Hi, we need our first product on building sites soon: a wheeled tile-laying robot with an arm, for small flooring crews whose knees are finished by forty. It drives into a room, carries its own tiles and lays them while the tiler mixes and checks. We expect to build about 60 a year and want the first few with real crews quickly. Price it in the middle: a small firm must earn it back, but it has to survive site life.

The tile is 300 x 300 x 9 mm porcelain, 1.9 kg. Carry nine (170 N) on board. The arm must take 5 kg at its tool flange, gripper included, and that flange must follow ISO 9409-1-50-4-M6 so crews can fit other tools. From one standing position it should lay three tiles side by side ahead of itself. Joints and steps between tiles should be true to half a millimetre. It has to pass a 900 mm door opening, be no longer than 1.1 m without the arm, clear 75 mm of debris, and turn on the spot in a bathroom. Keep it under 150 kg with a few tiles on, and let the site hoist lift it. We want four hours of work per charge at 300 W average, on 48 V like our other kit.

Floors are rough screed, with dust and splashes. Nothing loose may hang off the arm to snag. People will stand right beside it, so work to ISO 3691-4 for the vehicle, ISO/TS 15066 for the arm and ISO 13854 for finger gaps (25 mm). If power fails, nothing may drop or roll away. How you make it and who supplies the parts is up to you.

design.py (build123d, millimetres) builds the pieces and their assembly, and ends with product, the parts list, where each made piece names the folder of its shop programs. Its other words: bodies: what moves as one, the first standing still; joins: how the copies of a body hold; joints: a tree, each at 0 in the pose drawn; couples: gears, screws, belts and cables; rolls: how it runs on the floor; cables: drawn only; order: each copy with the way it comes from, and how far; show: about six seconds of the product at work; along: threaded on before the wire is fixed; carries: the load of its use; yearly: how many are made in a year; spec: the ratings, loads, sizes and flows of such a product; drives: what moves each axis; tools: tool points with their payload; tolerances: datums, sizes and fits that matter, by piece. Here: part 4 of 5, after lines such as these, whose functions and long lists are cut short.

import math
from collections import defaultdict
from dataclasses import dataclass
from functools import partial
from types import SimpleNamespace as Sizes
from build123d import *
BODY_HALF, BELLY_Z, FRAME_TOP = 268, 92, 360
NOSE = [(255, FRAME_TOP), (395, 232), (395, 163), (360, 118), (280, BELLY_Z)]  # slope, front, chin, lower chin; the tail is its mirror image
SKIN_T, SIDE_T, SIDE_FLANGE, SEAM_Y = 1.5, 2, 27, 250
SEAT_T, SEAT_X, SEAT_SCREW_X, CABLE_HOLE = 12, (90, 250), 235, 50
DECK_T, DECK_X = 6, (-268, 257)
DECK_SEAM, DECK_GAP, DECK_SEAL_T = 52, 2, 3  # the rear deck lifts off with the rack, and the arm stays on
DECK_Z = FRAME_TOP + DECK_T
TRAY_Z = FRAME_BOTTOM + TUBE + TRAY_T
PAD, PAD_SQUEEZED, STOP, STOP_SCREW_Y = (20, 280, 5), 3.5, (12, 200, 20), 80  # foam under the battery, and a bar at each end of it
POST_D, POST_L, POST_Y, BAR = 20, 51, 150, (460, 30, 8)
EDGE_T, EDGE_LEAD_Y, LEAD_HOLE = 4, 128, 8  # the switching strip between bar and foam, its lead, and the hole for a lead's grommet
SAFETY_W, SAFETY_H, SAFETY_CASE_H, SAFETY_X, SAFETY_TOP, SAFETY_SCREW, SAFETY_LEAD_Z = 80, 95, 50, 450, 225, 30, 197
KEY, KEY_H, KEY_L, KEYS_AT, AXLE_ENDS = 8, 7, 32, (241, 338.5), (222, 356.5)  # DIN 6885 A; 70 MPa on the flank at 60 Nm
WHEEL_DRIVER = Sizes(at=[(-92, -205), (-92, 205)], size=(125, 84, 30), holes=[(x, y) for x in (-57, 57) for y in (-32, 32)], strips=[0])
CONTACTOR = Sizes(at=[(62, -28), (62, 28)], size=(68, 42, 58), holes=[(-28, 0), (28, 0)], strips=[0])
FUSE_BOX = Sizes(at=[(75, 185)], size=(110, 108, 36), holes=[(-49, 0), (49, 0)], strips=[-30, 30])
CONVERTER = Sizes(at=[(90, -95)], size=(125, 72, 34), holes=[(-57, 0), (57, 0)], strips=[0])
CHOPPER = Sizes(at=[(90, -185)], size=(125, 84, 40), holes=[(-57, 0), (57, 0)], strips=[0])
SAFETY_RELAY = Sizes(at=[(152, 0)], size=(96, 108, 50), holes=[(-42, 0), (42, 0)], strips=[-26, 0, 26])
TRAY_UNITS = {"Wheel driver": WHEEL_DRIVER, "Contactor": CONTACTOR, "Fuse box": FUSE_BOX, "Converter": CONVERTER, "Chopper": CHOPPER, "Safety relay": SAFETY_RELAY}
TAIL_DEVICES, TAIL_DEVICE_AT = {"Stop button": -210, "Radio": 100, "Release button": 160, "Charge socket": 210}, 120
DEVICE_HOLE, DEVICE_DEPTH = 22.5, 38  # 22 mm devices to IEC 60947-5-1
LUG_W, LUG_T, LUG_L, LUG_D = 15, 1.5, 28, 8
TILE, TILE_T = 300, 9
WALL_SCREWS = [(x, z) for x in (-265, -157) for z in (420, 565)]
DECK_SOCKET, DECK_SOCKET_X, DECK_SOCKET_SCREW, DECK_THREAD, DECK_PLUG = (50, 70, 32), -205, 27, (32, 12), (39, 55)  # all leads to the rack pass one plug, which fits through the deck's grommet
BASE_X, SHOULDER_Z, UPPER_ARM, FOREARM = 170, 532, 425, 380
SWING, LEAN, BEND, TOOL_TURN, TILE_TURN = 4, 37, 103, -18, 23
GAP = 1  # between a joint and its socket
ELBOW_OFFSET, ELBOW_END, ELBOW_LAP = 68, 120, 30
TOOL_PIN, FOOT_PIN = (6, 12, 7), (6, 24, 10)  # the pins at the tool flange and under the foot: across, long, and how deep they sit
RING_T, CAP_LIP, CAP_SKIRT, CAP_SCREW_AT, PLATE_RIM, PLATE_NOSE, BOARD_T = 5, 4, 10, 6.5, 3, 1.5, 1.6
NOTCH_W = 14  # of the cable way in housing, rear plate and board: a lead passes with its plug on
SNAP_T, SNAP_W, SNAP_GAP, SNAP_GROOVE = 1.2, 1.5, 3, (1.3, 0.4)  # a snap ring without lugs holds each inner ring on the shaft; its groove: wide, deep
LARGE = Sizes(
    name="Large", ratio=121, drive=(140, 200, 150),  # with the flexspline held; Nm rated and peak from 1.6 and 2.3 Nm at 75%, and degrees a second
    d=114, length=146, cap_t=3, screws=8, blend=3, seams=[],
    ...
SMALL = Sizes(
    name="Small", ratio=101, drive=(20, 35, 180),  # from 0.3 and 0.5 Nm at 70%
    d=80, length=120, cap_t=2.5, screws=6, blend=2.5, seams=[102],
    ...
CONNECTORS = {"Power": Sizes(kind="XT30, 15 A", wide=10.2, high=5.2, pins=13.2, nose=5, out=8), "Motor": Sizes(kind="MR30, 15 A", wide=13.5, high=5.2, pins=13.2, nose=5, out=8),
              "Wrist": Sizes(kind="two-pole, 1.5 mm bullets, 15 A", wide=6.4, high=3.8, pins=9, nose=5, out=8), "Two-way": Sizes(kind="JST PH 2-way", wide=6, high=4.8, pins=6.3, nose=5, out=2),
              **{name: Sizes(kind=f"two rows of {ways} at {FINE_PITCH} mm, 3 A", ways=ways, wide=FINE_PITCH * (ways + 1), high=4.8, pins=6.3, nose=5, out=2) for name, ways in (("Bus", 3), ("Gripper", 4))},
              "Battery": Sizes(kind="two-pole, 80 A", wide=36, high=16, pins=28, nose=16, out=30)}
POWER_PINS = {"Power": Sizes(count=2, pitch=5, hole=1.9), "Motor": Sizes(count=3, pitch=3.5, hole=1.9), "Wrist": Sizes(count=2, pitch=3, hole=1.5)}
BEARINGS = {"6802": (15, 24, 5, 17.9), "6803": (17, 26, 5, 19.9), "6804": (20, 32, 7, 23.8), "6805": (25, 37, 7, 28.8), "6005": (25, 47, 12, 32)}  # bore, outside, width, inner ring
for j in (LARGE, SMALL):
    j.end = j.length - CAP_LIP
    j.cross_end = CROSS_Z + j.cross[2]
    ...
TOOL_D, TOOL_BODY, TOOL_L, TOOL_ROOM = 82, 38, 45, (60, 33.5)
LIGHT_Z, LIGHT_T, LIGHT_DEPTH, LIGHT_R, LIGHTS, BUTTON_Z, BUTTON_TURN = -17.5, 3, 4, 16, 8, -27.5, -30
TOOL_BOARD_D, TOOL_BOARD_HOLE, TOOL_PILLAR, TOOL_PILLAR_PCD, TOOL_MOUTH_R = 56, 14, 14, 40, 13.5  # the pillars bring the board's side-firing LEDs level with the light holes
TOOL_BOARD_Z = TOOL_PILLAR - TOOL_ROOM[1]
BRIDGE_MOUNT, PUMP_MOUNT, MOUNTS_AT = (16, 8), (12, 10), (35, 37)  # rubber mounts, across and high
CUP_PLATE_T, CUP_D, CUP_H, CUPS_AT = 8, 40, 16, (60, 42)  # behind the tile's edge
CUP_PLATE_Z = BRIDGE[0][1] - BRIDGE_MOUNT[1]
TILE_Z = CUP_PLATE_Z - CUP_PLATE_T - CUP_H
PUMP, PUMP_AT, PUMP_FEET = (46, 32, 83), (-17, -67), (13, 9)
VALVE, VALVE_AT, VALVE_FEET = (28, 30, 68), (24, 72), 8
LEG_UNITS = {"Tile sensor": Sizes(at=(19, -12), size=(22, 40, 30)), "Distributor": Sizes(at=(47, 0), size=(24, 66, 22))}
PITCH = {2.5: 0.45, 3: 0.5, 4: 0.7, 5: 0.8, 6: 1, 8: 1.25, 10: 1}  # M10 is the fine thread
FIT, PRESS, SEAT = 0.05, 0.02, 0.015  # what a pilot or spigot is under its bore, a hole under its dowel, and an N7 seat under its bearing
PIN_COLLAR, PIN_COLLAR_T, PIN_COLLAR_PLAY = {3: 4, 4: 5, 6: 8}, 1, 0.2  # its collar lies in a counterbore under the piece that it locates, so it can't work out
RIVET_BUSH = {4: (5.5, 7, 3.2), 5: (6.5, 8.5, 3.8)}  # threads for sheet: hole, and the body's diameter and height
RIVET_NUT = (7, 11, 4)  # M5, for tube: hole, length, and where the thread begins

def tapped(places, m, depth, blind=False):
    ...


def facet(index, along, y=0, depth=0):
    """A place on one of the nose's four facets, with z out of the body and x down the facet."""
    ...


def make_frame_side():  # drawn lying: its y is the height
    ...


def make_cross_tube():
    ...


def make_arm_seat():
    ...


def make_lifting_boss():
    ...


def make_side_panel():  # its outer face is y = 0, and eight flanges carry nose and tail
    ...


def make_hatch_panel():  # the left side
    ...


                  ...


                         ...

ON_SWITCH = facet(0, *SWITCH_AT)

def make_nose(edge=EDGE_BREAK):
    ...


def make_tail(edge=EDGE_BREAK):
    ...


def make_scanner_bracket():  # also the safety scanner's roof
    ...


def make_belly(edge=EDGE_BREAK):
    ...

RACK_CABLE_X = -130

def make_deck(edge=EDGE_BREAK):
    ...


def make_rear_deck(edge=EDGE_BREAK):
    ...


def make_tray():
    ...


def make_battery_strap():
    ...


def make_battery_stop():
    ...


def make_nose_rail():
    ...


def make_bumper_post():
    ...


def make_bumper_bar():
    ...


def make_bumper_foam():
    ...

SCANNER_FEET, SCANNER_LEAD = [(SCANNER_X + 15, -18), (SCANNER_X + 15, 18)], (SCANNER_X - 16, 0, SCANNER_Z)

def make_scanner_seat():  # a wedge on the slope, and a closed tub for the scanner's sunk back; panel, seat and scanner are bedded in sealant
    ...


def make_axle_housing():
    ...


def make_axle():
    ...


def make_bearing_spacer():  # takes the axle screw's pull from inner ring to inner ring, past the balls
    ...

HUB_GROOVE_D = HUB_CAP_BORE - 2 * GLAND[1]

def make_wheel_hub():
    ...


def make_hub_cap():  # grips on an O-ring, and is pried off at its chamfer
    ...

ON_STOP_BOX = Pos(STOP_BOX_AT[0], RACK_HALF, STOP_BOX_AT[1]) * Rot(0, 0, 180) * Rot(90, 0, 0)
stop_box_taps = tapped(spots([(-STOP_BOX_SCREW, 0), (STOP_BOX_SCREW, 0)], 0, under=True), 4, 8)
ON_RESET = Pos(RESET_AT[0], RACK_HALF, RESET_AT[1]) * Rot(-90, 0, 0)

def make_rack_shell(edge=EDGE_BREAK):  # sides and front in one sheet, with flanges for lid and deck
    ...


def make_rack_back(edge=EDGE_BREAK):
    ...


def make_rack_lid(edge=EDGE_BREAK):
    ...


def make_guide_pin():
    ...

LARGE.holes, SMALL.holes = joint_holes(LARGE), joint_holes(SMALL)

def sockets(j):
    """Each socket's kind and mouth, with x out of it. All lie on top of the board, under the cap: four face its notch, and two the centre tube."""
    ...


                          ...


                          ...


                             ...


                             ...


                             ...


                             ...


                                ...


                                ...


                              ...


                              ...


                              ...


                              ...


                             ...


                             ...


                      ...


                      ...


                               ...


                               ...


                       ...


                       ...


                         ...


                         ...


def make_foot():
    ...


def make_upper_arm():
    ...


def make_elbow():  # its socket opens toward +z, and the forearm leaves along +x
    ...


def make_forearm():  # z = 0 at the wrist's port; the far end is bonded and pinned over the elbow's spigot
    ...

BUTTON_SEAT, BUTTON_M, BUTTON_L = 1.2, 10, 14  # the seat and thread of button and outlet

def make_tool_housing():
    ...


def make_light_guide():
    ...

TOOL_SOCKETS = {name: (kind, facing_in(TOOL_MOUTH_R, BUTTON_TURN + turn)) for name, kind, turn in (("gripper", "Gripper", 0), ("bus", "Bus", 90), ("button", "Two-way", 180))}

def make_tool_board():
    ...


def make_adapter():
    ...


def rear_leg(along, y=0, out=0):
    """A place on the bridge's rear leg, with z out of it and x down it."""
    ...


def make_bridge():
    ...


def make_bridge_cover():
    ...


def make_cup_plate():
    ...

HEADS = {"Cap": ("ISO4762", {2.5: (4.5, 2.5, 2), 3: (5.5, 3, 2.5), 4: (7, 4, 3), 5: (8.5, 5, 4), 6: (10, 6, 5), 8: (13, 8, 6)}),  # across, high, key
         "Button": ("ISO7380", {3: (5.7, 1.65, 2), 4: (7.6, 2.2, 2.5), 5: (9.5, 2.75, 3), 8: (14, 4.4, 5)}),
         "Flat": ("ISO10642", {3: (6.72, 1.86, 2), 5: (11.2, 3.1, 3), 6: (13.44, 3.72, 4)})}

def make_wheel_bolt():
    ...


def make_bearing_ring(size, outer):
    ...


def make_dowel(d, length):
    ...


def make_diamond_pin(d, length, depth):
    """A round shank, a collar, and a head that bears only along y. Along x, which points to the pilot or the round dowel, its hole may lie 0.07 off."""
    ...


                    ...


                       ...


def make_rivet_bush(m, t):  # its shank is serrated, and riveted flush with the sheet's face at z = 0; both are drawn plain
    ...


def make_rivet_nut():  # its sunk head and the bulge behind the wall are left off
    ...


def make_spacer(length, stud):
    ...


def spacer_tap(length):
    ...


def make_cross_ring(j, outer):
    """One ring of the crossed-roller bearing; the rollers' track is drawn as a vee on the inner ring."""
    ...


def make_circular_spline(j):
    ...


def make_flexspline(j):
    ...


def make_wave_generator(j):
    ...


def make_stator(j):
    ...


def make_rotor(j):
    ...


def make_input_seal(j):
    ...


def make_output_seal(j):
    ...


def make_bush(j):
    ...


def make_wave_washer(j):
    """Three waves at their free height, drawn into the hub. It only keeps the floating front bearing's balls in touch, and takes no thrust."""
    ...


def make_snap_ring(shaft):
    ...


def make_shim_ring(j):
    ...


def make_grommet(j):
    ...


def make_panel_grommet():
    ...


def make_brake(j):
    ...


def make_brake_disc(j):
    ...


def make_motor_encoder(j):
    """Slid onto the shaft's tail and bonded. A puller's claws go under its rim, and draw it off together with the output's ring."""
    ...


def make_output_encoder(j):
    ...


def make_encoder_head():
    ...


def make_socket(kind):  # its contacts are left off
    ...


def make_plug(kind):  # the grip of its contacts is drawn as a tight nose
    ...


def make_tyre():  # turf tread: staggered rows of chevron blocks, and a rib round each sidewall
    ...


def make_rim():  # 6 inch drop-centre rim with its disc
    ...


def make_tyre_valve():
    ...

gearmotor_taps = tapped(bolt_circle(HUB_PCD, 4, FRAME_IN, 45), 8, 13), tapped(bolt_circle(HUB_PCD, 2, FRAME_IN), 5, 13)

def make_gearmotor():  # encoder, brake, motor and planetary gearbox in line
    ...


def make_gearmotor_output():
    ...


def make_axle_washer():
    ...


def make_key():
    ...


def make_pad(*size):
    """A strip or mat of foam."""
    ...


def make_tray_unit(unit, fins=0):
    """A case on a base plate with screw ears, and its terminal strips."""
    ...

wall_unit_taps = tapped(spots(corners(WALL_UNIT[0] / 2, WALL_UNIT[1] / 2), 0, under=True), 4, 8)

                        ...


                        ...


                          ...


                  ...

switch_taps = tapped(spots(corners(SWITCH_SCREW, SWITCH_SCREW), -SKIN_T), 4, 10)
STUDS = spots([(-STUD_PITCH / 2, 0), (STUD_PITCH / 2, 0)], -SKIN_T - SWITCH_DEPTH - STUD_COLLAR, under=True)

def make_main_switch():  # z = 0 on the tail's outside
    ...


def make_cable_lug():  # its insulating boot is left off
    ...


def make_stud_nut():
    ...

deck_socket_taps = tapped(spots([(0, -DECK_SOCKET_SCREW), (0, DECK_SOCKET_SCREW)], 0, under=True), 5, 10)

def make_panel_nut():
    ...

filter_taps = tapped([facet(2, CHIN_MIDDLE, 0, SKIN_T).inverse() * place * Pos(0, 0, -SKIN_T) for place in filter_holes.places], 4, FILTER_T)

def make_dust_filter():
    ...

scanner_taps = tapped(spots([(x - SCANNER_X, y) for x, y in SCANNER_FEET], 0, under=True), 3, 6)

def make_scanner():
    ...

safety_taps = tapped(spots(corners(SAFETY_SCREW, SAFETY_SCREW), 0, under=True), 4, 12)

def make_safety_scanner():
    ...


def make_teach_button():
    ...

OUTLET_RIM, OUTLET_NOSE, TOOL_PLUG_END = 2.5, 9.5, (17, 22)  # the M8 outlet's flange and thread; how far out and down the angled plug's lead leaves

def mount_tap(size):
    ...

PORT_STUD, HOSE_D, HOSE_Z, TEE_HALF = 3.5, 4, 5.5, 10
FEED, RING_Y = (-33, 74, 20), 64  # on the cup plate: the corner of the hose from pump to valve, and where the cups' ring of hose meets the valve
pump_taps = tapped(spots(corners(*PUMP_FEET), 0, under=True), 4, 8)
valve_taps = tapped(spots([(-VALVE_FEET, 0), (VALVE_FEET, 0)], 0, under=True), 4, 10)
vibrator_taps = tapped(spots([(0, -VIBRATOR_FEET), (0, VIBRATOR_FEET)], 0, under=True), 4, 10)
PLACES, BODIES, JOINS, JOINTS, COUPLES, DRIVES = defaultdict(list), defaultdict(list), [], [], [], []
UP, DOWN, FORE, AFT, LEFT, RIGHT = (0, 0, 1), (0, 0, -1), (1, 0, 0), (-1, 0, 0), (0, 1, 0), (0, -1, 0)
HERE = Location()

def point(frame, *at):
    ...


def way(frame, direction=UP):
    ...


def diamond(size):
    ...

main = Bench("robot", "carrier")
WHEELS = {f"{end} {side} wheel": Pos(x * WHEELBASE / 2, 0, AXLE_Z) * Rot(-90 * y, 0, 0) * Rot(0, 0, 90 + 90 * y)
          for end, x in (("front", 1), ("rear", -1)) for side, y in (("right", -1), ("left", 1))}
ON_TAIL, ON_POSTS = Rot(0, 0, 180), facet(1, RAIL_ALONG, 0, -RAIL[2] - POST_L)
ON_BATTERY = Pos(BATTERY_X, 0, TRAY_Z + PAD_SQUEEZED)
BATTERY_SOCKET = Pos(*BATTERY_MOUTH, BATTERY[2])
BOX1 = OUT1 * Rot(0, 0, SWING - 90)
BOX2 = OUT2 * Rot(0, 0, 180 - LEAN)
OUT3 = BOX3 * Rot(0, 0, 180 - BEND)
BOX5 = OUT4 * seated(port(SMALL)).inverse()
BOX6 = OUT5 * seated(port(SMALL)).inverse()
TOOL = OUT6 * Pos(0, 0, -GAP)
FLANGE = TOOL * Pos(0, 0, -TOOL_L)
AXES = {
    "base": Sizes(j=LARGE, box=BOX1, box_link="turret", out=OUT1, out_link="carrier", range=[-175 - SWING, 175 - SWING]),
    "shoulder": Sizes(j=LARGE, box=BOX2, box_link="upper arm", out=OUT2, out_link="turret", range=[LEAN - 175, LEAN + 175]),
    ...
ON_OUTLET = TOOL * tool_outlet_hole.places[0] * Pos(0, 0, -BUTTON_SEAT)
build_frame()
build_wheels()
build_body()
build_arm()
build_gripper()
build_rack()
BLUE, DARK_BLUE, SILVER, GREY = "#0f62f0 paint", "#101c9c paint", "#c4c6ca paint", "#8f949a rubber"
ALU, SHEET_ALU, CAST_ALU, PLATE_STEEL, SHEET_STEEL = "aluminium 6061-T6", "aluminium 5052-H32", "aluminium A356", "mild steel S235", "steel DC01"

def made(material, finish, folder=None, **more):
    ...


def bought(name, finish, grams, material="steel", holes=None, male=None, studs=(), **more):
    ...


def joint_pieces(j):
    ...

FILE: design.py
def spacer(length, stud):
    return bought(f"hexagon spacer M3 x {length}, male and female", "brass", length / 5, "brass", spacer_tap(length), (3, 0.5, 0, -stud))


def rivet_bush(m, t):
    return bought(f"rivet bush M{m} for sheet of {t}", "zinc steel", m / 4, holes=tapped([HERE], m, t + RIVET_BUSH[m][2]))


def connector_pieces(name, c):
    grams, colour = round(c.wide * c.high / 25, 1), "#e8c020 plastic" if c.out == 8 else "white plastic"
    return {f"{name} socket": bought(f"board socket {c.kind}", colour, grams, "PA6"), f"{name} plug": bought(f"cable plug {c.kind}", colour, grams, "PA6")}


def rubber_mount(size, grams):
    return bought("rubber mount {} x {}, M4 male and female".format(*size), "black rubber", grams, "rubber NR", mount_tap(size), (4, 0.7, 0, -6))


def panel_device(name, finish, grams):
    return bought(name, finish, grams, "PA6", male=(22, 1.5, 0, -12))


WHEEL, GEARMOTOR = "turf wheel 13 x 5.00-6, tubeless, 4 bolts on 100, disc's outer face on the rim's middle", "servo gearmotor 48 V 250 W, planetary 50:1, with brake and encoder"
PUMP_UNIT, VALVE_UNIT = "vacuum pump 24 V 8 W with filter, water trap, check valve and status lamp", "3/2 solenoid vent valve 24 V 2 W, shut without current, on its manifold, with vacuum switch"
PACK = "LiFePO4 battery 48 V 30 Ah with 60 A BMS, thermistor and keyed socket"
OUTLET_THREAD = {"d": 8, "pitch": 1, "from": [0, 0, OUTLET_RIM + 1.5], "to": [0, 0, OUTLET_NOSE]}
STEM_THREAD = {"male": True, "d": BUTTON_M, "pitch": PITCH[BUTTON_M], "from": [0, 0, 0], "to": [0, 0, -BUTTON_L]}
PIECES = {
    "Frame side": made(PLATE_STEEL, "dark grey paint"), "Cross tube": made(PLATE_STEEL, "dark grey paint"), "Arm seat": made(PLATE_STEEL, "dark grey paint"),
    "Lifting boss": made(PLATE_STEEL, "dark grey paint"), "Hatch panel": made(SHEET_STEEL, BLUE), "Hatch": made(SHEET_STEEL, BLUE), "Hatch gasket": made("rubber EPDM", "black rubber"),
    "Side panel": made(SHEET_STEEL, BLUE), "Nose": made(SHEET_STEEL, BLUE), "Tail": made(SHEET_STEEL, BLUE), "Belly": made(SHEET_ALU, BLUE),
    "Deck": made(SHEET_ALU, DARK_BLUE), "Rear deck": made(SHEET_ALU, DARK_BLUE),
    "Tray": made(SHEET_ALU, "aluminium"), "Battery strap": made(SHEET_STEEL, "zinc steel"), "Battery stop": made(ALU, "aluminium"),
    "Nose rail": made(ALU, BLUE), "Bumper post": made(ALU, "aluminium"), "Bumper bar": made(ALU, "aluminium"), "Bumper foam": made("foam", "#e6e6ec plastic"),
    "Scanner seat": made("PA12", BLUE), "Scanner bracket": made(SHEET_ALU, BLUE),
    "Axle housing": made(ALU, "aluminium"), "Axle": made("steel C45", "steel"), "Bearing spacer": made(PLATE_STEEL, "steel"),
    "Wheel hub": made("steel C45", "zinc steel"), "Hub cap": made(ALU, "#2b4fc8 paint"),
    "Rack shell": made(SHEET_ALU, DARK_BLUE), "Rack back": made(SHEET_ALU, DARK_BLUE), "Rack lid": made(SHEET_ALU, DARK_BLUE),
    "Guide pin": made("stainless steel 303", "stainless steel"),
    **joint_pieces(LARGE), **joint_pieces(SMALL), "Elbow band": made("rubber EPDM", "#b4b6ba rubber", "large_band"), "Tool band": made("rubber EPDM", "#b4b6ba rubber", "small_band"),
    "Foot": made(ALU, DARK_BLUE), "Upper arm": made(ALU, SILVER), "Elbow": made(CAST_ALU, SILVER), "Forearm": made(ALU, SILVER),
    "Tool housing": made(ALU, "aluminium"), "Light guide": made("acrylic", "#7dffd0 plastic"), "Tool board": made("FR4", "green plastic"),
    "Adapter": made(ALU, "aluminium"), "Bridge": made(SHEET_ALU, "#9a9ea6 paint"), "Bridge cover": made(SHEET_ALU, "#2a3cb4 paint"), "Cup plate": made(ALU, "#24283c paint"),
    "Encoder head": bought("magnetic encoder read head", "black plastic", 0.3, "PBT"),
    "Tyre": bought(WHEEL, "black rubber", 1900, "rubber NR"), "Rim": bought(WHEEL, "#a9adb5 paint", 1200), "Tyre valve": bought(WHEEL, "black rubber", 8, "rubber EPDM"),
    "Gearmotor": bought(GEARMOTOR, "black paint", 3300, holes=gearmotor_taps), "Gearmotor output": bought(GEARMOTOR, "steel", 200),
    "Key": bought(f"parallel key DIN 6885 A {KEY} x {KEY_H} x {KEY_L}", "steel", 13), "Axle washer": bought("large washer 9 x 32 x 3", "zinc steel", 17), "Wheel bolt": {"bought": "ISO4017 M8x12"},
    "Hub O-ring": {"bought": f"ORING {HUB_GROOVE_D:g}x1.5"},
    "Rivet bush M4x1.5": rivet_bush(4, 1.5), "Rivet bush M4x2": rivet_bush(4, 2), "Rivet bush M4x3": rivet_bush(4, 3), "Rivet bush M5x3": rivet_bush(5, 3),
    "Rivet nut": bought("rivet nut M5, small head", "zinc steel", 1.5, holes=tapped([Pos(0, 0, -RIVET_NUT[2])], 5, RIVET_NUT[1] - RIVET_NUT[2])),
    "Battery pad": bought("self-adhesive foam strip 20 x 5", "black rubber", 4, "foam"),
    "Deck seal": bought("self-adhesive closed-cell foam strip 6 x 3", "black rubber", 2, "foam"), "Filter mat": bought("filter mat 105 x 270 x 5", "black rubber", 5, "foam"),
    **{piece: words for name, c in CONNECTORS.items() for piece, words in connector_pieces(name, c).items()},
    "Battery": bought(PACK, "black plastic", 15000, "ABS"), "Battery socket": bought(PACK, "grey plastic", 25, "PC"),
    "Wheel driver": bought("two-channel servo driver 48 V 2 x 20 A with brake outputs and safely limited speed", "black paint", 350, "aluminium"),
    "Contactor": bought("DC contactor 48 V 100 A, coil 24 V, with mirror contact", "black plastic", 200, "PBT"),
    "Fuse box": bought("fuse box 58 V with minus bar: 60 A main, 2 x 25 A, 2 x 15 A, 2 x 10 A, 5 A, 3 x 3 A, 2 A", "black plastic", 320, "PBT"),
    "Converter": bought("DC converter 48 V to 24 V 8 A", "aluminium", 350, "aluminium"),
    "Chopper": bought("brake chopper 60 V 40 A, with its 1.5 ohm resistor, a thermal switch and a 22 ohm precharge resistor", "aluminium", 480, "aluminium"),
    "Safety relay": bought("programmable safety relay 24 V: ten two-channel and six single inputs, two timed coil outputs, three pairs of guided contacts, network ports", "#e8c020 plastic", 350, "PA6"),
    "Arm controller": bought("arm controller 24 V 20 W with CAN, a two-channel force and speed monitor and a fused 2 A bus output", "black paint", 1400, "aluminium", wall_unit_taps),
    "Computer": bought("industrial computer 24 V 35 W, cooled through its case", "aluminium", 1500, "aluminium", wall_unit_taps),
    "Stop button": panel_device("emergency stop button, two channels, 22 mm", "#d02018 plastic", 60),
    "Main switch": bought("battery isolator switch 58 V 100 A for a 52 mm cut-out, with four M4 inserts and two M8 studs", "#d02018 plastic", 210, "PA6", switch_taps, studs=STUDS),
    "Cable lug": bought("tubular cable lug 10 mm2 for M8", "zinc steel", 7, "copper"), "Stud nut": {"bought": "ISO4032 M8"},
    "Deck socket": bought("round socket, 41 poles, 7 A, keyed, in its case with leads", "aluminium", 160, "aluminium", deck_socket_taps, (DECK_THREAD[0], 1.5, DECK_SOCKET[2], DECK_SOCKET[2] + DECK_THREAD[1])),
    "Deck plug": bought("round cable plug, 41 poles, 7 A, with screw ring and cable clamp", "aluminium", 80, "aluminium", threads=[{"male": False, "d": DECK_THREAD[0], "pitch": 1.5, "from": [0, 0, 2], "to": [0, 0, DECK_THREAD[1]]}]),
    "Charge socket": panel_device("charging socket 58 V 10 A with cap, 22 mm", "black plastic", 35), "Radio": panel_device("safety radio receiver 24 V 1 W with two stop and two enabling contacts, 22 mm", "black plastic", 70),
    "Reset button": panel_device("push button 24 V, 22 mm", "#2060d0 plastic", 30), "Release button": panel_device("guarded push button, two channels, 22 mm", "black plastic", 35),
    "Stop box": bought("emergency stop button, two channels, in its case", "#e8c020 plastic", 170, "PC", stop_box_taps),
    "Panel nut": bought("panel nut M22 x 1.5", "zinc steel", 10, threads=[{"male": False, "d": 22, "pitch": 1.5, "from": [0, 0, 0], "to": [0, 0, 5]}]),
    "Deck grommet": bought("cable grommet for a 50 mm hole", "black rubber", 5, "rubber EPDM"), "Panel grommet": bought("cable grommet for an 8 mm hole", "black rubber", 0.4, "rubber EPDM"),
    "Dust filter": bought("dust filter in its frame 450 x 42, with brass inserts", "black plastic", 90, "ABS", filter_taps),
    "Safety scanner": bought("safety laser scanner 24 V 6 W, 270 degrees, type 3 to IEC 61496, with two field outputs", "#e8c020 paint", 800, "aluminium", safety_taps),
    "Safety edge": bought("pressure-sensitive switching strip 460 x 30 x 4 to ISO 13856, 25 N, with four-wire lead", "black plastic", 70, "PVC"),
    "Scanner": bought("navigation laser scanner 24 V 4 W, 270 degrees, with Ethernet; not safety-rated", "black plastic", 130, "PC", scanner_taps), "Tapping screw": {"bought": "TAPPING 2.9x9.5"},
    **{name: {"bought": name.replace("Dowel", "ISO2338")} for name in PLACES if name.startswith("Dowel")},
    **{diamond(size): bought(f"diamond locating pin {size[0]} x {size[1]}, hardened and ground: shank m6, collar {PIN_COLLAR[size[0]]}, head {size[0] - FIT:g}", "steel", grams)
       for size, grams in ((LARGE.pin, 1.1), (SMALL.pin, 0.4), (TOOL_PIN, 2.5), (FOOT_PIN, 4.5))},
    **{name: bought(f"snap ring (circlip without lugs) for a {name.split()[-1]} mm shaft, {SNAP_T} thick", "blackened steel", 0.9, "spring steel", flexible=True) for name in PLACES if name.startswith("Snap ring")},
    "Spacer M3x30": spacer(30, 8), "Spacer M3x25": spacer(25, 8), "Spacer M3x14": spacer(TOOL_PILLAR, 6),
    "Teach button": bought("push button M10 x 1, 24 V", "stainless steel", 8, threads=[STEM_THREAD]),
    "Tool outlet": bought("panel connector M8, 8 poles, 1.5 A, with leads, for an M10 x 1 hole", "chrome", 8, "brass", threads=[STEM_THREAD, {"male": True, **OUTLET_THREAD}]),
    "Tool plug": bought("angled cable plug M8, 8 poles", "black plastic", 8, "PA6", threads=[{"male": False, **OUTLET_THREAD}]),
    "Distributor": bought("sealed distributor M8, four ways", "black plastic", 50, "PBT"),
    "Tile sensor": bought("laser profile sensor 24 V 3 W: camera, two line lasers and inclinometer, with CAN", "black paint", 70, "aluminium"),
    "Rubber mount": rubber_mount(PUMP_MOUNT, 4), "Bridge mount": rubber_mount(BRIDGE_MOUNT, 7),
    "Rest pad": bought("rest pad 14 x 16 with an M5 stud", "white plastic", 4, "acetal (POM)", male=(5, 0.8, 0, -6)),
    "Suction cup": bought("bellows suction cup 40, M5", "black rubber", 12, "rubber NBR", male=(5, 0.8, 0, PORT_STUD)),
    "Hose fitting": bought("push-in banjo tee M5 for 4 mm hose", "chrome", 5, "brass", male=(5, 0.8, 0, -PORT_STUD)),
    "Vacuum pump": bought(PUMP_UNIT, "#16161a plastic", 260, "ABS", pump_taps), "Pump lamp": bought(PUMP_UNIT, "#5a30ff plastic", 1, "PC"),
    "Valve manifold": bought(VALVE_UNIT, "#20243c paint", 55, "aluminium", valve_taps), "Vent valve": bought(VALVE_UNIT, "#d4d6da plastic", 60, "PBT"),
    "Vibrator": bought("vibration motor 24 V 15 W", "black paint", 420, "aluminium", vibrator_taps),
    "Tile": bought("porcelain floor tile 300 x 300 x 9", "#a8906f paint", 1900, "ceramic", prop=True),
    **{f"Bearing {size} {part}": {"bought": f"BEARING {size} 2RS"} for size in BEARINGS for part in ("inner", "outer")},
    # Cap screws are of class 12.9, the others A2-70. All in metal go in with medium thread locker.
    **{name: {"bought": f"{HEADS[name.split()[0]][0]} {name.split()[-1]}", "finish": "blackened steel" if "Cap" in name else "stainless steel"} for name in PLACES if " screw M" in name}}
for name, piece in PIECES.items():
    if "folder" in piece:
        piece["folder"] = piece["folder"] or name.lower().replace(" ", "_")


# ================================================================ cables and hoses
def on(body, frame, *points):
    return [(body, Vector(point(frame, *p))) for p in points]


def cable(d, stops, finish="black rubber"):
    """A cable from stop to stop, with its corners rounded to a little over three diameters."""
    bodies, points = zip(*stops)
    ways = [(b - a).normalized() for a, b in zip(points, points[1:])]
    through = [(bodies[0], points[0], ways[0])]
    for body, corner, before, after in zip(bodies[1:], points[1:], ways, ways[1:]):
        back = 3.2 * d * math.tan(math.radians(before.get_angle(after)) / 2)
        through += [(body, corner - before * back, before), (body, corner + after * back, after)] if back > 1 else [(body, corner, (before + after).normalized())]
    through.append((bodies[-1], points[-1], ways[-1]))
    return {"d": d, "finish": finish, "through": [[body, [round(v, 2) for v in at], [round(v, 4) for v in along]] for body, at, along in through]}


# The terminals on each tray unit: their pitch, and strip by strip their names
WAYS = {"Fuse box": (13, ["minus", "plus", "controls", "to switch", "from switch", "charger", "left wheels", "right wheels"], ["from contactors", "to contactors", "safety", "precharge", "converter", "24 V", "chopper", "arm"]),
        "Safety relay": (13, ["wheel drivers", "first coil", "first mirror", "rack stop", "second coil", "second mirror", "supply"],
                         ["precharge", "chopper heat", "controller", "reset", "computer", "precharge feed"], ["release", "radio", "scanner", "bumper", "tail stop"]),
        "Wheel driver": (13, ["supply", "link", "input", "front", "rear"]), "Contactor": (8.5, ["link", "coil", "mirror", "rail"]), "Converter": (20, ["in", "out"]), "Chopper": (20, ["rail", "heat", "precharge"])}


def terminal(piece, name, copy=0):
    unit, (pitch, *strips) = TRAY_UNITS[piece], WAYS[piece]
    strip, names = next((x, names) for x, names in zip(unit.strips, strips) if name in names)
    return unit.at[copy][0] + strip, unit.at[copy][1] + pitch * (names.index(name) - (len(names) - 1) / 2), TRAY_Z + unit.size[2]


def rise(start, level):
    return [start, (*start[:2], level)]


def loop(d, start, level, end, finish, *via):
    """Up from a terminal, or on from a list of first points; along at that level, and straight to the other end."""
    first = start if isinstance(start, list) else rise(start, level)
    return cable(d, on("carrier", HERE, *first, *[(x, y, level) for x, y in via], *rise(end, level)[::-1]), finish)


def from_tail(piece):
    """Out of the back of a device in the tail, to above the rear motors."""
    mouth = ON_TAIL * facet(0, TAIL_DEVICE_AT, TAIL_DEVICES[piece])
    return [point(mouth, 0, 0, -DEVICE_DEPTH - out) for out in (0, 24)]


ARM_LEVEL, BUS_LEVEL, RACK_LEVEL = 300, 323, 326  # at which the arm's leads leave its axis, and the rack's pass under the cross tubes
# The leads of the deck plug, 38 cores in all: the row and the lane of each in the grommet
DECK_LANES = {"supply": (1, 15), "wheels": (-1, 15), "computer": (1, 5), "reset": (-1, 5), "bus": (1, -5), "stop": (-1, -5), "controller": (1, -15), "scanner": (-1, -15)}


def from_deck_plug(lead, level):
    """Up out of the plug, over in a bow that gives the slack to unplug it, and down through the deck."""
    (row, lane), top = DECK_LANES[lead], DECK_Z + DECK_SOCKET[2] + DECK_PLUG[1]
    bow = top + 45 + 6 * row
    return rise((DECK_SOCKET_X - 4 * row, 0.6 * lane, top), bow) + rise((RACK_CABLE_X + 7 * row, lane, bow), level)


def rack_cables(black, grey, yellow):
    """From the deck socket's case to what the rack carries, and from the computer's case on to the arm controller."""
    (length, width, high), under = DECK_SOCKET, WALL_SCREWS[0][1] - 8
    lead, z = lambda d, finish, *points: cable(d, on("carrier", HERE, *points), finish), DECK_Z + high / 2
    to_unit = lambda d, finish, side, x: lead(d, finish, (DECK_SOCKET_X + x, side * width / 2, z), *rise((DECK_SOCKET_X + x, side * 130, z), under))

    def to_button(end, mouth, depth):
        back = [point(mouth, 0, 0, -depth - out) for out in (50, 0)]
        return lead(4, yellow, (DECK_SOCKET_X + end * length / 2, 26, z), *rise((DECK_SOCKET_X + end * (length / 2 + 16), 26, z), back[0][2]), *back)

    return [to_unit(5, black, 1, 15), *[to_unit(4, grey, 1, x) for x in (5, -5, -15)], to_unit(4, yellow, -1, -5), to_unit(CORES["bus"].d, CORES["bus"].finish, -1, 5),
            to_button(-1, ON_STOP_BOX, 10), to_button(1, ON_RESET, DEVICE_DEPTH),
            lead(6, grey, *[(x, y, 500) for x, y in ((-147, 130), (-105, 130), (-105, -130), (-147, -130))])]


def carrier_cables():
    black, red, grey, yellow, plug = "black rubber", "#c01818 rubber", "#70747a rubber", "#e8c020 rubber", CONNECTORS["Battery"]
    fuse, relay, driver, contactor, chopper = (partial(terminal, piece) for piece in ("Fuse box", "Safety relay", "Wheel driver", "Contactor", "Chopper"))
    motor = lambda wheel: tuple(point(WHEELS[wheel + " wheel"], 0, 40, 74))
    pole = lambda y: [point(ON_BATTERY * BATTERY_SOCKET, plug.out + x, y, plug.high / 2) for x in (0, 13)]
    pole_z, lugs = pole(0)[0][2], [point(ON_TAIL * ON_SWITCH * stud, 0, LUG_L, LUG_D / 2) for stud in STUDS]
    from_rack = lambda d, lead, level, end, finish: loop(d, from_deck_plug(lead, level), level, end, finish)
    inward = lambda start, level: [start, *rise((math.copysign(NOSE[1][0] - 60, start[0]), *start[1:]), level)]
    return [
        loop(7, pole(-8), pole_z, fuse("minus"), black),
        loop(7, pole(8), pole_z, fuse("plus"), red),
        loop(7, contactor("link"), 216, contactor("link", 1), red),
        loop(7, fuse("to contactors"), 208, contactor("rail"), red, (120, 100)),
        loop(7, contactor("rail", 1), 208, fuse("from contactors"), red),
        *[loop(7, [lug], lug[2], fuse(name), red, (lug[0], fuse(name)[1])) for lug, name in zip(lugs, ("to switch", "from switch"))],
        loop(5, from_tail("Charge socket"), 200, fuse("charger"), black, (-240, -120), (-190, 160)),
        loop(6, fuse("right wheels"), 184, driver("supply"), black, (70, 170), (20, -150)),
        loop(6, fuse("left wheels"), 184, driver("supply", 1), black),
        loop(6, fuse("chopper"), 196, chopper("rail"), black, (192, 70), (192, -70)),
        loop(4, fuse("precharge"), 204, relay("precharge feed"), black),
        loop(4, relay("precharge"), 200, chopper("precharge"), black),
        loop(3, chopper("heat"), 212, relay("chopper heat"), yellow),
        loop(5, fuse("converter"), 216, terminal("Converter", "in"), black),
        loop(5, terminal("Converter", "out"), 184, fuse("24 V"), black, (90, 175)),
        loop(5, fuse("safety"), 196, relay("supply"), black, (120, 140)),
        from_rack(5, "supply", RACK_LEVEL, fuse("controls"), black),
        loop(7, motor("front right"), 224, driver("front"), black),
        loop(7, motor("rear right"), 224, driver("rear"), black, (-190, -160)),
        loop(7, motor("front left"), 224, driver("front", 1), black, (30, 115), (15, 200)),
        loop(7, motor("rear left"), 224, driver("rear", 1), black, (-200, 150)),
        loop(4, driver("link"), 184, driver("link", 1), grey, (-200, -150), (-190, 160)),
        from_rack(4, "wheels", RACK_LEVEL, driver("input", 1), grey),
        from_rack(4, "computer", RACK_LEVEL, relay("computer"), grey),
        *[loop(3, relay(f"{which} {name}"), level, contactor(name, copy), grey) for copy, which in enumerate(("first", "second")) for name, level in (("coil", 196), ("mirror", 200))],
        loop(4, relay("wheel drivers"), 192, driver("input"), yellow, (0, -180)),
        from_rack(4, "controller", RACK_LEVEL, relay("controller"), yellow),
        loop(4, from_tail("Stop button"), 236, relay("tail stop"), yellow, (-10, 170)),
        loop(4, from_tail("Release button"), 232, relay("release"), yellow, (10, -175)),
        loop(4, from_tail("Radio"), 208, relay("radio"), yellow, (-180, -160), (0, -165)),
        from_rack(4, "stop", 316, relay("rack stop"), yellow),
        from_rack(4, "reset", 316, relay("reset"), yellow),
        loop(4, inward(point(ON_POSTS, 0, EDGE_LEAD_Y, BAR[2]), 244), 244, relay("bumper"), yellow),
        loop(4, inward((SAFETY_W / 2 - SAFETY_X, 0, SAFETY_LEAD_Z), 240), 240, relay("scanner"), yellow, (-190, -160), (10, -165)),
        cable(4, on("carrier", HERE, *from_deck_plug("scanner", 316), (SEAT_X[0], -45, 316), (BASE_X, -45, 292), *rise(SCANNER_LEAD, 292)[::-1]), grey),
        *rack_cables(black, grey, yellow)]


# What runs through the arm has no jacket, so that it can twist: diameter, place in the bundle, place in the board's notch, and colour
CORES = {"plus": Sizes(plug="power", d=2.2, lane=(1.15, 1.35), notch=5.4, finish="#e07818 plastic"), "return": Sizes(plug="power", d=2.2, lane=(-1.15, 1.35), notch=3.1, finish="#2050b0 plastic"),
         "bus": Sizes(plug="bus", d=3.3, lane=(0, -1.2), notch=0, finish="#6a3ca0 plastic")}


def from_plug(socket, z, pitches=0, straight=0):
    """The back of the plug in a socket on the board at z, so many pitches off its middle, and the end of its lead's straight."""
    kind, mouth = socket
    c, across = CONNECTORS[kind], pitches and pitches * POWER_PINS[kind].pitch
    return [point(Pos(0, 0, z) * mouth, c.out + x, across, c.high / 2) for x in (0, straight)[:1 + bool(straight)]]


def arm_cables(core):
    """One core, or the bus bundle, from the carrier through every joint."""
    power, (a, b) = core.plug == "power", core.lane
    j1, j2, j3, j4, j5, j6 = AXES.values()

    def to_port(axis, core=core):
        """From the inlet, down through the notches of board and rear plate, along the slot and round the well."""
        j, (a, b), top = axis.j, core.lane, axis.j.board_z + BOARD_T
        plug = from_plug(sockets(j)[core.plug], j.board_z, math.copysign(0.5, a) * power, (8 + a) * power)
        notch, slot = j.well[1] + 1.8, j.well[1] + 2.5 + a
        return on(axis.box_link, axis.box, *plug, (notch, core.notch, top + 9 if power else plug[0][2]), (notch, core.notch, j.board_z - 12),
                  (slot, b, j.step + PLATE_RIM), (slot, b, j.port_z + a), (j.port_face - 5, b, j.port_z + a))

    def to_output(axis, neighbour):
        """From the outlet, down the centre tube, in which the bundle twists to lie as in the neighbour's frame."""
        j, (u, v, _) = axis.j, way(axis.box.inverse() * neighbour, LEFT)
        plug = from_plug(sockets(j)[core.plug + " on"], j.board_z, math.copysign(0.5, a) * power, 3 * (not power))
        stops = on(axis.box_link, axis.box, *plug, (-a, b, plug[0][2] + (3.5 if not power else 3 * (a < 0))))  # the return passes over the plus core
        for k, link in enumerate([axis.box_link] * 2 + [axis.out_link] * 2):
            stops += on(link, axis.box * Rot(0, 0, math.degrees(math.atan2(-u, v)) * k / 3), (-a, b, (j.encoder_z - 12) * (1 - k / 3)))
        return stops

    if power:
        x, y, z = terminal("Fuse box", "arm")
        below = [(BASE_X - a, b, ARM_LEVEL), (BASE_X - a, y - a, ARM_LEVEL), (x, y - a, ARM_LEVEL), (x, y - a, z)]
    else:
        below = [(BASE_X, b, BUS_LEVEL), *from_deck_plug("bus", BUS_LEVEL)[::-1]]
    twin = CORES["return" if a > 0 else "plus"] if power else core  # the bundle makes half a turn in the upper arm
    bend = on("forearm", OUT3, (-a, b, -35 - a / 2), (35 - a / 2, b, -GAP - ELBOW_OFFSET - a))
    runs = [to_output(j1, HERE) + on("carrier", HERE, (BASE_X - a, b, FRAME_TOP - 15), *below),
            to_output(j2, BOX1) + to_port(j1)[::-1],
            to_port(j2) + on("upper arm", BOX2, (UPPER_ARM / 2, -4 * a, LARGE.port_z + 4 * b)) + to_port(j3, twin)[::-1],
            to_output(j3, OUT3) + bend + to_port(j4)[::-1],
            to_output(j4, BOX5) + to_port(j5)[::-1],
            to_output(j5, BOX6) + to_port(j6)[::-1]]
    if not power:
        plug, = from_plug(TOOL_SOCKETS["bus"], TOOL_BOARD_Z)
        runs.append(to_output(j6, TOOL) + on("tool", TOOL, (0, b, plug[2]), plug))
    return [cable(core.d, stops, core.finish) for stops in runs]


def joint_cables(axis):
    """The motor's three cores and the brake's pair, up through the board's notch."""
    j, lead = axis.j, lambda d, *points: cable(d, on(axis.box_link, axis.box, *points))
    d, top, side, coil = j.motor_core, j.board_z + BOARD_T, NOTCH_W / 2 - 2.5, j.brake[0] / 2 - 2.5
    phases = [lead(d, *from_plug(sockets(j)["motor"], j.board_z, -k, (k + 3) * d), (x, -side, top + 8), (x, -side, j.board_z - 6), (j.lead_r, k * d, j.step + 5), (j.lead_r, k * d, j.motor[3]))
              for k in (-1, 0, 1) for x in [j.lead_r + 1.4 * (k + 1) * d]]
    return [*phases, lead(2, *from_plug(sockets(j)["brake"], j.board_z, 0, 6), (coil + 3.5, side, top + 11), (coil + 3.5, side, j.board_z - 2), (coil, side, j.brake_end + 2), (coil, side, j.brake_end))]

def tool_cables():
    plate = FLANGE * Pos(0, 0, CUP_PLATE_Z)
    lead = lambda d, *points: cable(d, on("tool", FLANGE, *points))
    hose = lambda *points, z=HOSE_Z: cable(HOSE_D, on("tool", plate, *[(x, y, z) for x, y in points]), "#202024 plastic")
    x, y, tee = *CUPS_AT, TEE_HALF * math.sqrt(0.5)
    valve_x, under_pump = (VALVE_AT[0] - VALVE[0] / 2, VALVE_AT[0] + VALVE[0] / 2), x + y + PUMP_AT[1]
    (sensor, sensor_y), (box, _), (high, wide, deep) = LEG_UNITS["Tile sensor"].at, LEG_UNITS["Distributor"].at, LEG_UNITS["Distributor"].size
    on_box = lambda along, y: point(rear_leg(box + along, y, deep / 2))

    def through_board(name, d, turn, lane):
        """From the inner end of button or outlet, up through the board's middle to the socket opposite."""
        plug = from_plug(TOOL_SOCKETS[name], TOOL_BOARD_Z, 0, 1.5)
        inside = [point(Rot(0, 0, BUTTON_TURN + turn), r, y, BUTTON_Z) for r, y in ((TOOL_D / 2 - BUTTON_SEAT - BUTTON_L, 0), (8, lane))]
        return cable(d, on("tool", TOOL, *inside, point(Rot(0, 0, BUTTON_TURN + turn), -4, lane, plug[0][2]), *plug[::-1]))

    def round_leg(along, side, y, x, *rest):
        """Out of one end of the distributor, and forward past the leg's edge."""
        u, v, z = on_box(along, side * wide / 2)
        return lead(3, (u, v, z), (u, y, z), (x, y, z), *[(x, end, z) for end in rest])

    plug_end = point(FLANGE.inverse() * ON_OUTLET, TOOL_PLUG_END[1], 0, TOOL_PLUG_END[0])
    return [through_board("button", 2, 0, 2), through_board("gripper", 3, 180, 1.5),
            lead(4.5, plug_end, on_box(-high / 2, plug_end[1])),
            lead(3, point(rear_leg(sensor + LEG_UNITS["Tile sensor"].size[0] / 2, sensor_y, deep / 2)), on_box(-high / 2, sensor_y)),
            round_leg(0, -1, PUMP_AT[1] + 9, PUMP_AT[0] - PUMP[0] / 2), round_leg(-6, 1, VALVE_AT[1] - 6, valve_x[0]), round_leg(5, 1, 58, -4, 43),
            hose((FEED[0], PUMP_AT[1] + PUMP[1] / 2), FEED[:2], (valve_x[0], FEED[1]), z=FEED[2]),
            hose((valve_x[1], RING_Y), (x - tee, y + tee)),
            hose((valve_x[0], RING_Y), (RING_Y - x - y, RING_Y), (tee - x, y + tee)),
            *[hose((s * (x + tee), y - tee), (s * (x + 12), y - 12), (s * (x + 12), 12 - y), (s * (x + tee), tee - y)) for s in (-1, 1)],
            hose((x - tee, -y - tee), (under_pump, PUMP_AT[1]), (-under_pump, PUMP_AT[1]), (tee - x, -y - tee))]


# Rails. Each 7 mm power lead is one core of 10 mm2; every other supply cable on the carrier holds plus and its return, and the returns meet on the fuse box's minus bar.
#   48 V, 60 A: battery, its keyed plug, main fuse, main switch; from there the converter (10 A fuse), the brake lines (5 A), the precharge (3 A) and the two contactors in series.
#     The charge socket joins ahead of the switch, with its own 10 A fuse: with the pack flat or tripped, the charger feeds controls and brakes.
#   48 V precharge, 2.3 A on 0.75 mm2: two contacts of the safety relay in series, then the 22 ohms in the chopper, to the switched rail. They close for 0.3 s before the contactors, and are open at all other times.
#   48 V switched: from the contactors back to the fuse box, and on to each wheel driver (25 A fuse, 2 x 2.5 mm2, 20 A peak) and to the arm (15 A fuse, orange and blue cores of 1.5 mm2 all the way).
#     The chopper (15 A fuse, 2 x 2.5 mm2) holds this rail under 60 V, with the contactors shut or open; a shorted transistor's 34 A blows that fuse. The controller keeps the arm under 15 A in all.
#   48 V brake lines, 3 A together, each through two contacts of the safety relay in series: one to the wheel drivers' brake inputs, and one through the arm controller (2 A fuse) up the bus.
#   24 V, 8 A: converter to fuse box, and on to the safety relay with safety scanner and radio (2 A fuse), the computer with the nose's scanner (3 A) and the arm controller (3 A), which fuses the bus at 2 A.
#   Violet bus: five cores of 0.25 mm2 for 24 V, brake line, CAN and return. In the arm all cores are fine-stranded ETFE wire; each lead stays with the joint whose tube it passes.
# Loads and inputs
#   Wheel motors (250 W, 10 A peak), their brakes and encoders: one channel of the wheel driver on their side, by one 7 mm hybrid cable each; CAN from the computer (grey).
#   Joint motors (large 12.6 A rated and 18 A peak, small 5 A peak): the bridge on the joint's driver board, by the motor's three cores. Joint brakes: brake line and the board's switch, by the brake lead.
#   Motor and output encoders: their two read heads sit on the driver board, which stays alive on the bus's 24 V. Each board hands power and bus on to the next.
#   Vacuum pump, vent valve with vacuum switch, vibrator and tile sensor: tool board, M8 outlet and distributor, then one lead each. Teach button and lights: tool board.
#     The sensor measures joint and step between the held tile and its neighbour at two places, and the level; the arm corrects the tile's place by them.
#   The nose's scanner only finds the way. It goes to the computer (grey), which masks the arm and its tile by the joints' angles; it is no input of the safety relay.
# Safety relay: nine of its two-channel inputs (yellow) and four single ones are in use, and it hands their states to the computer (grey)
#   Emergency stop, by the tail's button, the rack's button or the remote's (radio, also when its link is lost): the drives brake, and 0.3 s later both contactors (grey coil leads) and both brake lines drop.
#     24 V stays on, so the tile stays held. The chopper's thermal switch does the same. Only the reset button starts again, and only while both mirror contacts (grey) show their contactors open.
#   The arm controller's monitor holds each joint's torque, from its current and from the twist between its encoders, to 100 N over the arm's own weight; the wheel drivers' holds the carrier to 0.2 m/s
#     unless it backs straight. Either drops the contactors if its limit is passed.
#   Safety scanner (a field 1000 wide and 600 long behind the tyres; the stop from 1 m/s takes 350) and the bumper's strip (the stop from 0.2 m/s takes 8 of the foam's 17):
#     each stops and brakes the wheels alone, leaves them free to move away, and clears itself after 2 s. The arm lays its tiles ahead, and enters neither.
#   Release button: while it is held, the wheels' brake line alone is fed, and the robot can be pushed. The arm stays braked.
#   The remote's enabling switch: the arm is guided by its teach button, with the motors carrying its weight. With the contactors open, the two together lift the brake of one picked axis,
#     whose board first shorts the windings: the shoulder's 105 Nm then sink at 5 degrees a second, in the hand that holds the button.
CABLES = [*carrier_cables(), *[lead for core in CORES.values() for lead in arm_cables(core)], *[lead for axis in AXES.values() for lead in joint_cables(axis)], *tool_cables()]


def reach_to(radius, tile_z):
    """Shoulder, elbow and wrist values that hold the tile level, so far from the base's axis and so high."""
    x = radius - (SMALL.port_z + GAP + SMALL.port_face)
    z = tile_z + TILE_T - TILE_Z + TOOL_L + GAP + SMALL.port_z - SHOULDER_Z
    bend = math.degrees(math.acos((x * x + z * z - UPPER_ARM ** 2 - FOREARM ** 2) / (2 * UPPER_ARM * FOREARM)))
    lean = math.degrees(math.atan2(x, z) - math.atan2(FOREARM * math.sin(math.radians(bend)), UPPER_ARM + FOREARM * math.cos(math.radians(bend))))
    return {"shoulder": round(LEAN - lean, 2), "elbow": round(BEND - bend, 2), "wrist pitch": round(LEAN + BEND - lean - bend, 2)}


SQUARE = -SWING - TOOL_TURN - TILE_TURN  # the tool roll that sets the tile square to the carrier
SHOW = [{"move": {**reach_to(640, 60), "wrist turn": 12, "tool roll": SQUARE}, "seconds": 1.1},
        {"move": {**reach_to(640, 1), "wrist turn": 0}, "seconds": 0.6},
        {"move": {**reach_to(560, 730), "wrist turn": -25}, "seconds": 1.1},
        {"move": {**reach_to(388, 700), "base": -168, "wrist turn": 0, "tool roll": SQUARE + 78}, "seconds": 1.5},
        {"move": {**reach_to(560, 730), "base": 0, "tool roll": 0, "roll": -300}, "seconds": 1.5},
        {"move": {"shoulder": 0, "elbow": 0, "wrist pitch": 0}, "seconds": 0.8}]


def copies(piece, shape):
    return [place * shape for place in PLACES[piece]]


if __name__ == "__main__":
    assembly = Compound(children=[
        *copies("Frame side", make_frame_side()),  # Frame side
        *copies("Cross tube", make_cross_tube()),  # Cross tube
        *copies("Arm seat", make_arm_seat()),  # Arm seat
        *copies("Lifting boss", make_lifting_boss()),  # Lifting boss
        *copies("Tray", make_tray()),  # Tray
        *copies("Battery stop", make_battery_stop()),  # Battery stop
        *copies("Side panel", make_side_panel()),  # Side panel
        *copies("Hatch panel", make_hatch_panel()),  # Hatch panel
        *copies("Hatch gasket", make_hatch_gasket()),  # Hatch gasket
        *copies("Hatch", make_hatch()),  # Hatch
        *copies("Axle housing", make_axle_housing()),  # Axle housing
        *copies("Bearing spacer", make_bearing_spacer()),  # Bearing spacer
        *copies("Axle", make_axle()),  # Axle
        *copies("Wheel hub", make_wheel_hub()),  # Wheel hub
        *copies("Hub cap", make_hub_cap()),  # Hub cap
        *copies("Belly", make_belly()),  # Belly
        *copies("Nose", make_nose()),  # Nose
        *copies("Nose rail", make_nose_rail()),  # Nose rail
        *copies("Bumper post", make_bumper_post()),  # Bumper post
        *copies("Bumper bar", make_bumper_bar()),  # Bumper bar
        *copies("Bumper foam", make_bumper_foam()),  # Bumper foam
        *copies("Scanner seat", make_scanner_seat()),  # Scanner seat
        *copies("Tail", make_tail()),  # Tail
        *copies("Scanner bracket", make_scanner_bracket()),  # Scanner bracket
        *copies("Deck", make_deck()),  # Deck
        *copies("Foot", make_foot()),  # Foot
        *copies("Large rotor shaft", make_large_rotor_shaft()),  # Large rotor shaft
        *copies("Large output hub", make_large_output_hub()),  # Large output hub
        *copies("Large centre tube", make_large_centre_tube()),  # Large centre tube
        *copies("Large driver board", make_large_driver_board()),  # Large driver board
        *copies("Large housing", make_large_housing()),  # Large housing
        *copies("Large rear plate", make_large_rear_plate()),  # Large rear plate
        *copies("Large clamp ring", make_large_clamp_ring()),  # Large clamp ring
        *copies("Large output flange", make_large_output_flange()),  # Large output flange
        *copies("Large cap", make_large_cap()),  # Large cap
        *copies("Large band", make_large_band()),  # Large band
        *copies("Upper arm", make_upper_arm()),  # Upper arm
        *copies("Large collar", make_large_collar()),  # Large collar
        *copies("Elbow", make_elbow()),  # Elbow
        *copies("Forearm", make_forearm()),  # Forearm
        *copies("Elbow band", make_large_band()),  # Elbow band
        *copies("Small rotor shaft", make_small_rotor_shaft()),  # Small rotor shaft
        *copies("Small output hub", make_small_output_hub()),  # Small output hub
        *copies("Small centre tube", make_small_centre_tube()),  # Small centre tube
        *copies("Small driver board", make_small_driver_board()),  # Small driver board
        *copies("Small housing", make_small_housing()),  # Small housing
        *copies("Small rear plate", make_small_rear_plate()),  # Small rear plate
        *copies("Small clamp ring", make_small_clamp_ring()),  # Small clamp ring
        *copies("Small output flange", make_small_output_flange()),  # Small output flange
        *copies("Small cap", make_small_cap()),  # Small cap
        *copies("Small collar", make_small_collar()),  # Small collar
        *copies("Small band", make_small_band()),  # Small band
        *copies("Tool housing", make_tool_housing()),  # Tool housing
        *copies("Light guide", make_light_guide()),  # Light guide
        *copies("Tool board", make_tool_board()),  # Tool board
        *copies("Tool band", make_small_band()),  # Tool band
        *copies("Adapter", make_adapter()),  # Adapter
        *copies("Bridge", make_bridge()),  # Bridge
        *copies("Bridge cover", make_bridge_cover()),  # Bridge cover
        *copies("Cup plate", make_cup_plate()),  # Cup plate
        *copies("Battery strap", make_battery_strap()),  # Battery strap
        *copies("Rack shell", make_rack_shell()),  # Rack shell
        *copies("Rack back", make_rack_back()),  # Rack back
        *copies("Rear deck", make_rear_deck()),  # Rear deck
        *copies("Rack lid", make_rack_lid()),  # Rack lid
        *copies("Guide pin", make_guide_pin()),  # Guide pin
        *copies("Rivet nut", make_rivet_nut()),  # Rivet nut
        *copies("Dowel 6x24", make_dowel(6, 24)),  # Dowel 6x24
        *copies("Diamond pin 6x24", make_diamond_pin(*FOOT_PIN)),  # Diamond pin 6x24
        *copies("Rivet bush M4x3", make_rivet_bush(4, 3)),  # Rivet bush M4x3
        *copies("Battery pad", make_pad(*PAD)),  # Battery pad
        *copies("Wheel driver", make_tray_unit(WHEEL_DRIVER, fins=2)),  # Wheel driver
        *copies("Contactor", make_tray_unit(CONTACTOR)),  # Contactor
        *copies("Fuse box", make_tray_unit(FUSE_BOX)),  # Fuse box
        *copies("Converter", make_tray_unit(CONVERTER, fins=2)),  # Converter
        *copies("Chopper", make_tray_unit(CHOPPER, fins=2)),  # Chopper
        *copies("Safety relay", make_tray_unit(SAFETY_RELAY)),  # Safety relay
        *copies("Gearmotor", make_gearmotor()),  # Gearmotor
        *copies("Gearmotor output", make_gearmotor_output()),  # Gearmotor output
        *copies("Rivet bush M4x2", make_rivet_bush(4, 2)),  # Rivet bush M4x2
        *copies("Rivet bush M4x1.5", make_rivet_bush(4, SKIN_T)),  # Rivet bush M4x1.5
        *copies("Bearing 6005 outer", make_bearing_ring("6005", outer=True)),  # Bearing 6005 outer
        *copies("Bearing 6005 inner", make_bearing_ring("6005", outer=False)),  # Bearing 6005 inner
        *copies("Key", make_key()),  # Key
        *copies("Hub O-ring", make_hub_o_ring()),  # Hub O-ring
        *copies("Axle washer", make_axle_washer()),  # Axle washer
        *copies("Tyre", make_tyre()),  # Tyre
        *copies("Rim", make_rim()),  # Rim
        *copies("Tyre valve", make_tyre_valve()),  # Tyre valve
        *copies("Wheel bolt", make_wheel_bolt()),  # Wheel bolt
        *copies("Dust filter", make_dust_filter()),  # Dust filter
        *copies("Scanner", make_scanner()),  # Scanner
        *copies("Safety scanner", make_safety_scanner()),  # Safety scanner
        *copies("Safety edge", make_pad(BAR[1], BAR[0], EDGE_T)),  # Safety edge
        *copies("Panel grommet", make_panel_grommet()),  # Panel grommet
        *copies("Stop button", make_stop_button()),  # Stop button
        *copies("Reset button", make_push_button()),  # Reset button
        *copies("Release button", make_push_button()),  # Release button
        *copies("Panel nut", make_panel_nut()),  # Panel nut
        *copies("Main switch", make_main_switch()),  # Main switch
        *copies("Cable lug", make_cable_lug()),  # Cable lug
        *copies("Stud nut", make_stud_nut()),  # Stud nut
        *copies("Charge socket", make_charge_socket()),  # Charge socket
        *copies("Radio", make_radio()),  # Radio
        *copies("Deck seal", make_pad(DECK_SEAL_T, 2 * BODY_HALF, DECK_T)),  # Deck seal
        *copies("Dowel 3x10", make_dowel(3, 10)),  # Dowel 3x10
        *copies("Large rotor", make_rotor(LARGE)),  # Large rotor
        *copies("Bearing 6805 outer", make_bearing_ring("6805", outer=True)),  # Bearing 6805 outer
        *copies("Bearing 6805 inner", make_bearing_ring("6805", outer=False)),  # Bearing 6805 inner
        *copies("Large bush", make_bush(LARGE)),  # Large bush
        *copies("Diamond pin 4x12", make_diamond_pin(*LARGE.pin)),  # Diamond pin 4x12
        *copies("Bearing 6804 outer", make_bearing_ring("6804", outer=True)),  # Bearing 6804 outer
        *copies("Bearing 6804 inner", make_bearing_ring("6804", outer=False)),  # Bearing 6804 inner
        *copies("Large circular spline", make_circular_spline(LARGE)),  # Large circular spline
        *copies("Large output bearing outer", make_cross_ring(LARGE, outer=True)),  # Large output bearing outer
        *copies("Large output bearing inner", make_cross_ring(LARGE, outer=False)),  # Large output bearing inner
        *copies("Encoder head", make_encoder_head()),  # Encoder head
        *copies("Power socket", make_socket("Power")),  # Power socket
        *copies("Power plug", make_plug("Power")),  # Power plug
        *copies("Motor socket", make_socket("Motor")),  # Motor socket
        *copies("Motor plug", make_plug("Motor")),  # Motor plug
        *copies("Wrist socket", make_socket("Wrist")),  # Wrist socket
        *copies("Wrist plug", make_plug("Wrist")),  # Wrist plug
        *copies("Bus socket", make_socket("Bus")),  # Bus socket
        *copies("Bus plug", make_plug("Bus")),  # Bus plug
        *copies("Two-way socket", make_socket("Two-way")),  # Two-way socket
        *copies("Two-way plug", make_plug("Two-way")),  # Two-way plug
        *copies("Gripper socket", make_socket("Gripper")),  # Gripper socket
        *copies("Gripper plug", make_plug("Gripper")),  # Gripper plug
        *copies("Large input seal", make_input_seal(LARGE)),  # Large input seal
        *copies("Large stator", make_stator(LARGE)),  # Large stator
        *copies("Large flexspline", make_flexspline(LARGE)),  # Large flexspline
        *copies("Large wave washer", make_wave_washer(LARGE)),  # Large wave washer
        *copies("Large shim ring", make_shim_ring(LARGE)),  # Large shim ring
        *copies("Snap ring 25", make_snap_ring(25)),  # Snap ring 25
        *copies("Snap ring 20", make_snap_ring(20)),  # Snap ring 20
        *copies("Spacer M3x30", make_spacer(30, 8)),  # Spacer M3x30
        *copies("Large wave generator", make_wave_generator(LARGE)),  # Large wave generator
        *copies("Large output seal", make_output_seal(LARGE)),  # Large output seal
        *copies("Large brake", make_brake(LARGE)),  # Large brake
        *copies("Large brake disc", make_brake_disc(LARGE)),  # Large brake disc
        *copies("Large motor encoder", make_motor_encoder(LARGE)),  # Large motor encoder
        *copies("Large output encoder", make_output_encoder(LARGE)),  # Large output encoder
        *copies("Large grommet", make_grommet(LARGE)),  # Large grommet
        *copies("Large O-ring", make_o_ring(LARGE)),  # Large O-ring
        *copies("Small rotor", make_rotor(SMALL)),  # Small rotor
        *copies("Bearing 6803 outer", make_bearing_ring("6803", outer=True)),  # Bearing 6803 outer
        *copies("Bearing 6803 inner", make_bearing_ring("6803", outer=False)),  # Bearing 6803 inner
        *copies("Small bush", make_bush(SMALL)),  # Small bush
        *copies("Diamond pin 3x8", make_diamond_pin(*SMALL.pin)),  # Diamond pin 3x8
        *copies("Bearing 6802 outer", make_bearing_ring("6802", outer=True)),  # Bearing 6802 outer
        *copies("Bearing 6802 inner", make_bearing_ring("6802", outer=False)),  # Bearing 6802 inner
        *copies("Small circular spline", make_circular_spline(SMALL)),  # Small circular spline
        *copies("Small output bearing outer", make_cross_ring(SMALL, outer=True)),  # Small output bearing outer
        *copies("Small output bearing inner", make_cross_ring(SMALL, outer=False)),  # Small output bearing inner
        *copies("Dowel 3x6", make_dowel(3, 6)),  # Dowel 3x6
        *copies("Small input seal", make_input_seal(SMALL)),  # Small input seal
        *copies("Small stator", make_stator(SMALL)),  # Small stator
        *copies("Small flexspline", make_flexspline(SMALL)),  # Small flexspline
        *copies("Small wave washer", make_wave_washer(SMALL)),  # Small wave washer
        *copies("Small shim ring", make_shim_ring(SMALL)),  # Small shim ring
        *copies("Snap ring 17", make_snap_ring(17)),  # Snap ring 17
        *copies("Snap ring 15", make_snap_ring(15)),  # Snap ring 15
        *copies("Spacer M3x25", make_spacer(25, 8)),  # Spacer M3x25
        *copies("Small wave generator", make_wave_generator(SMALL)),  # Small wave generator
        *copies("Small output seal", make_output_seal(SMALL)),  # Small output seal
        *copies("Small brake", make_brake(SMALL)),  # Small brake
        *copies("Small brake disc", make_brake_disc(SMALL)),  # Small brake disc
        *copies("Small motor encoder", make_motor_encoder(SMALL)),  # Small motor encoder
        *copies("Small output encoder", make_output_encoder(SMALL)),  # Small output encoder
        *copies("Small grommet", make_grommet(SMALL)),  # Small grommet
        *copies("Small O-ring", make_o_ring(SMALL)),  # Small O-ring
        *copies("Teach button", make_teach_button()),  # Teach button
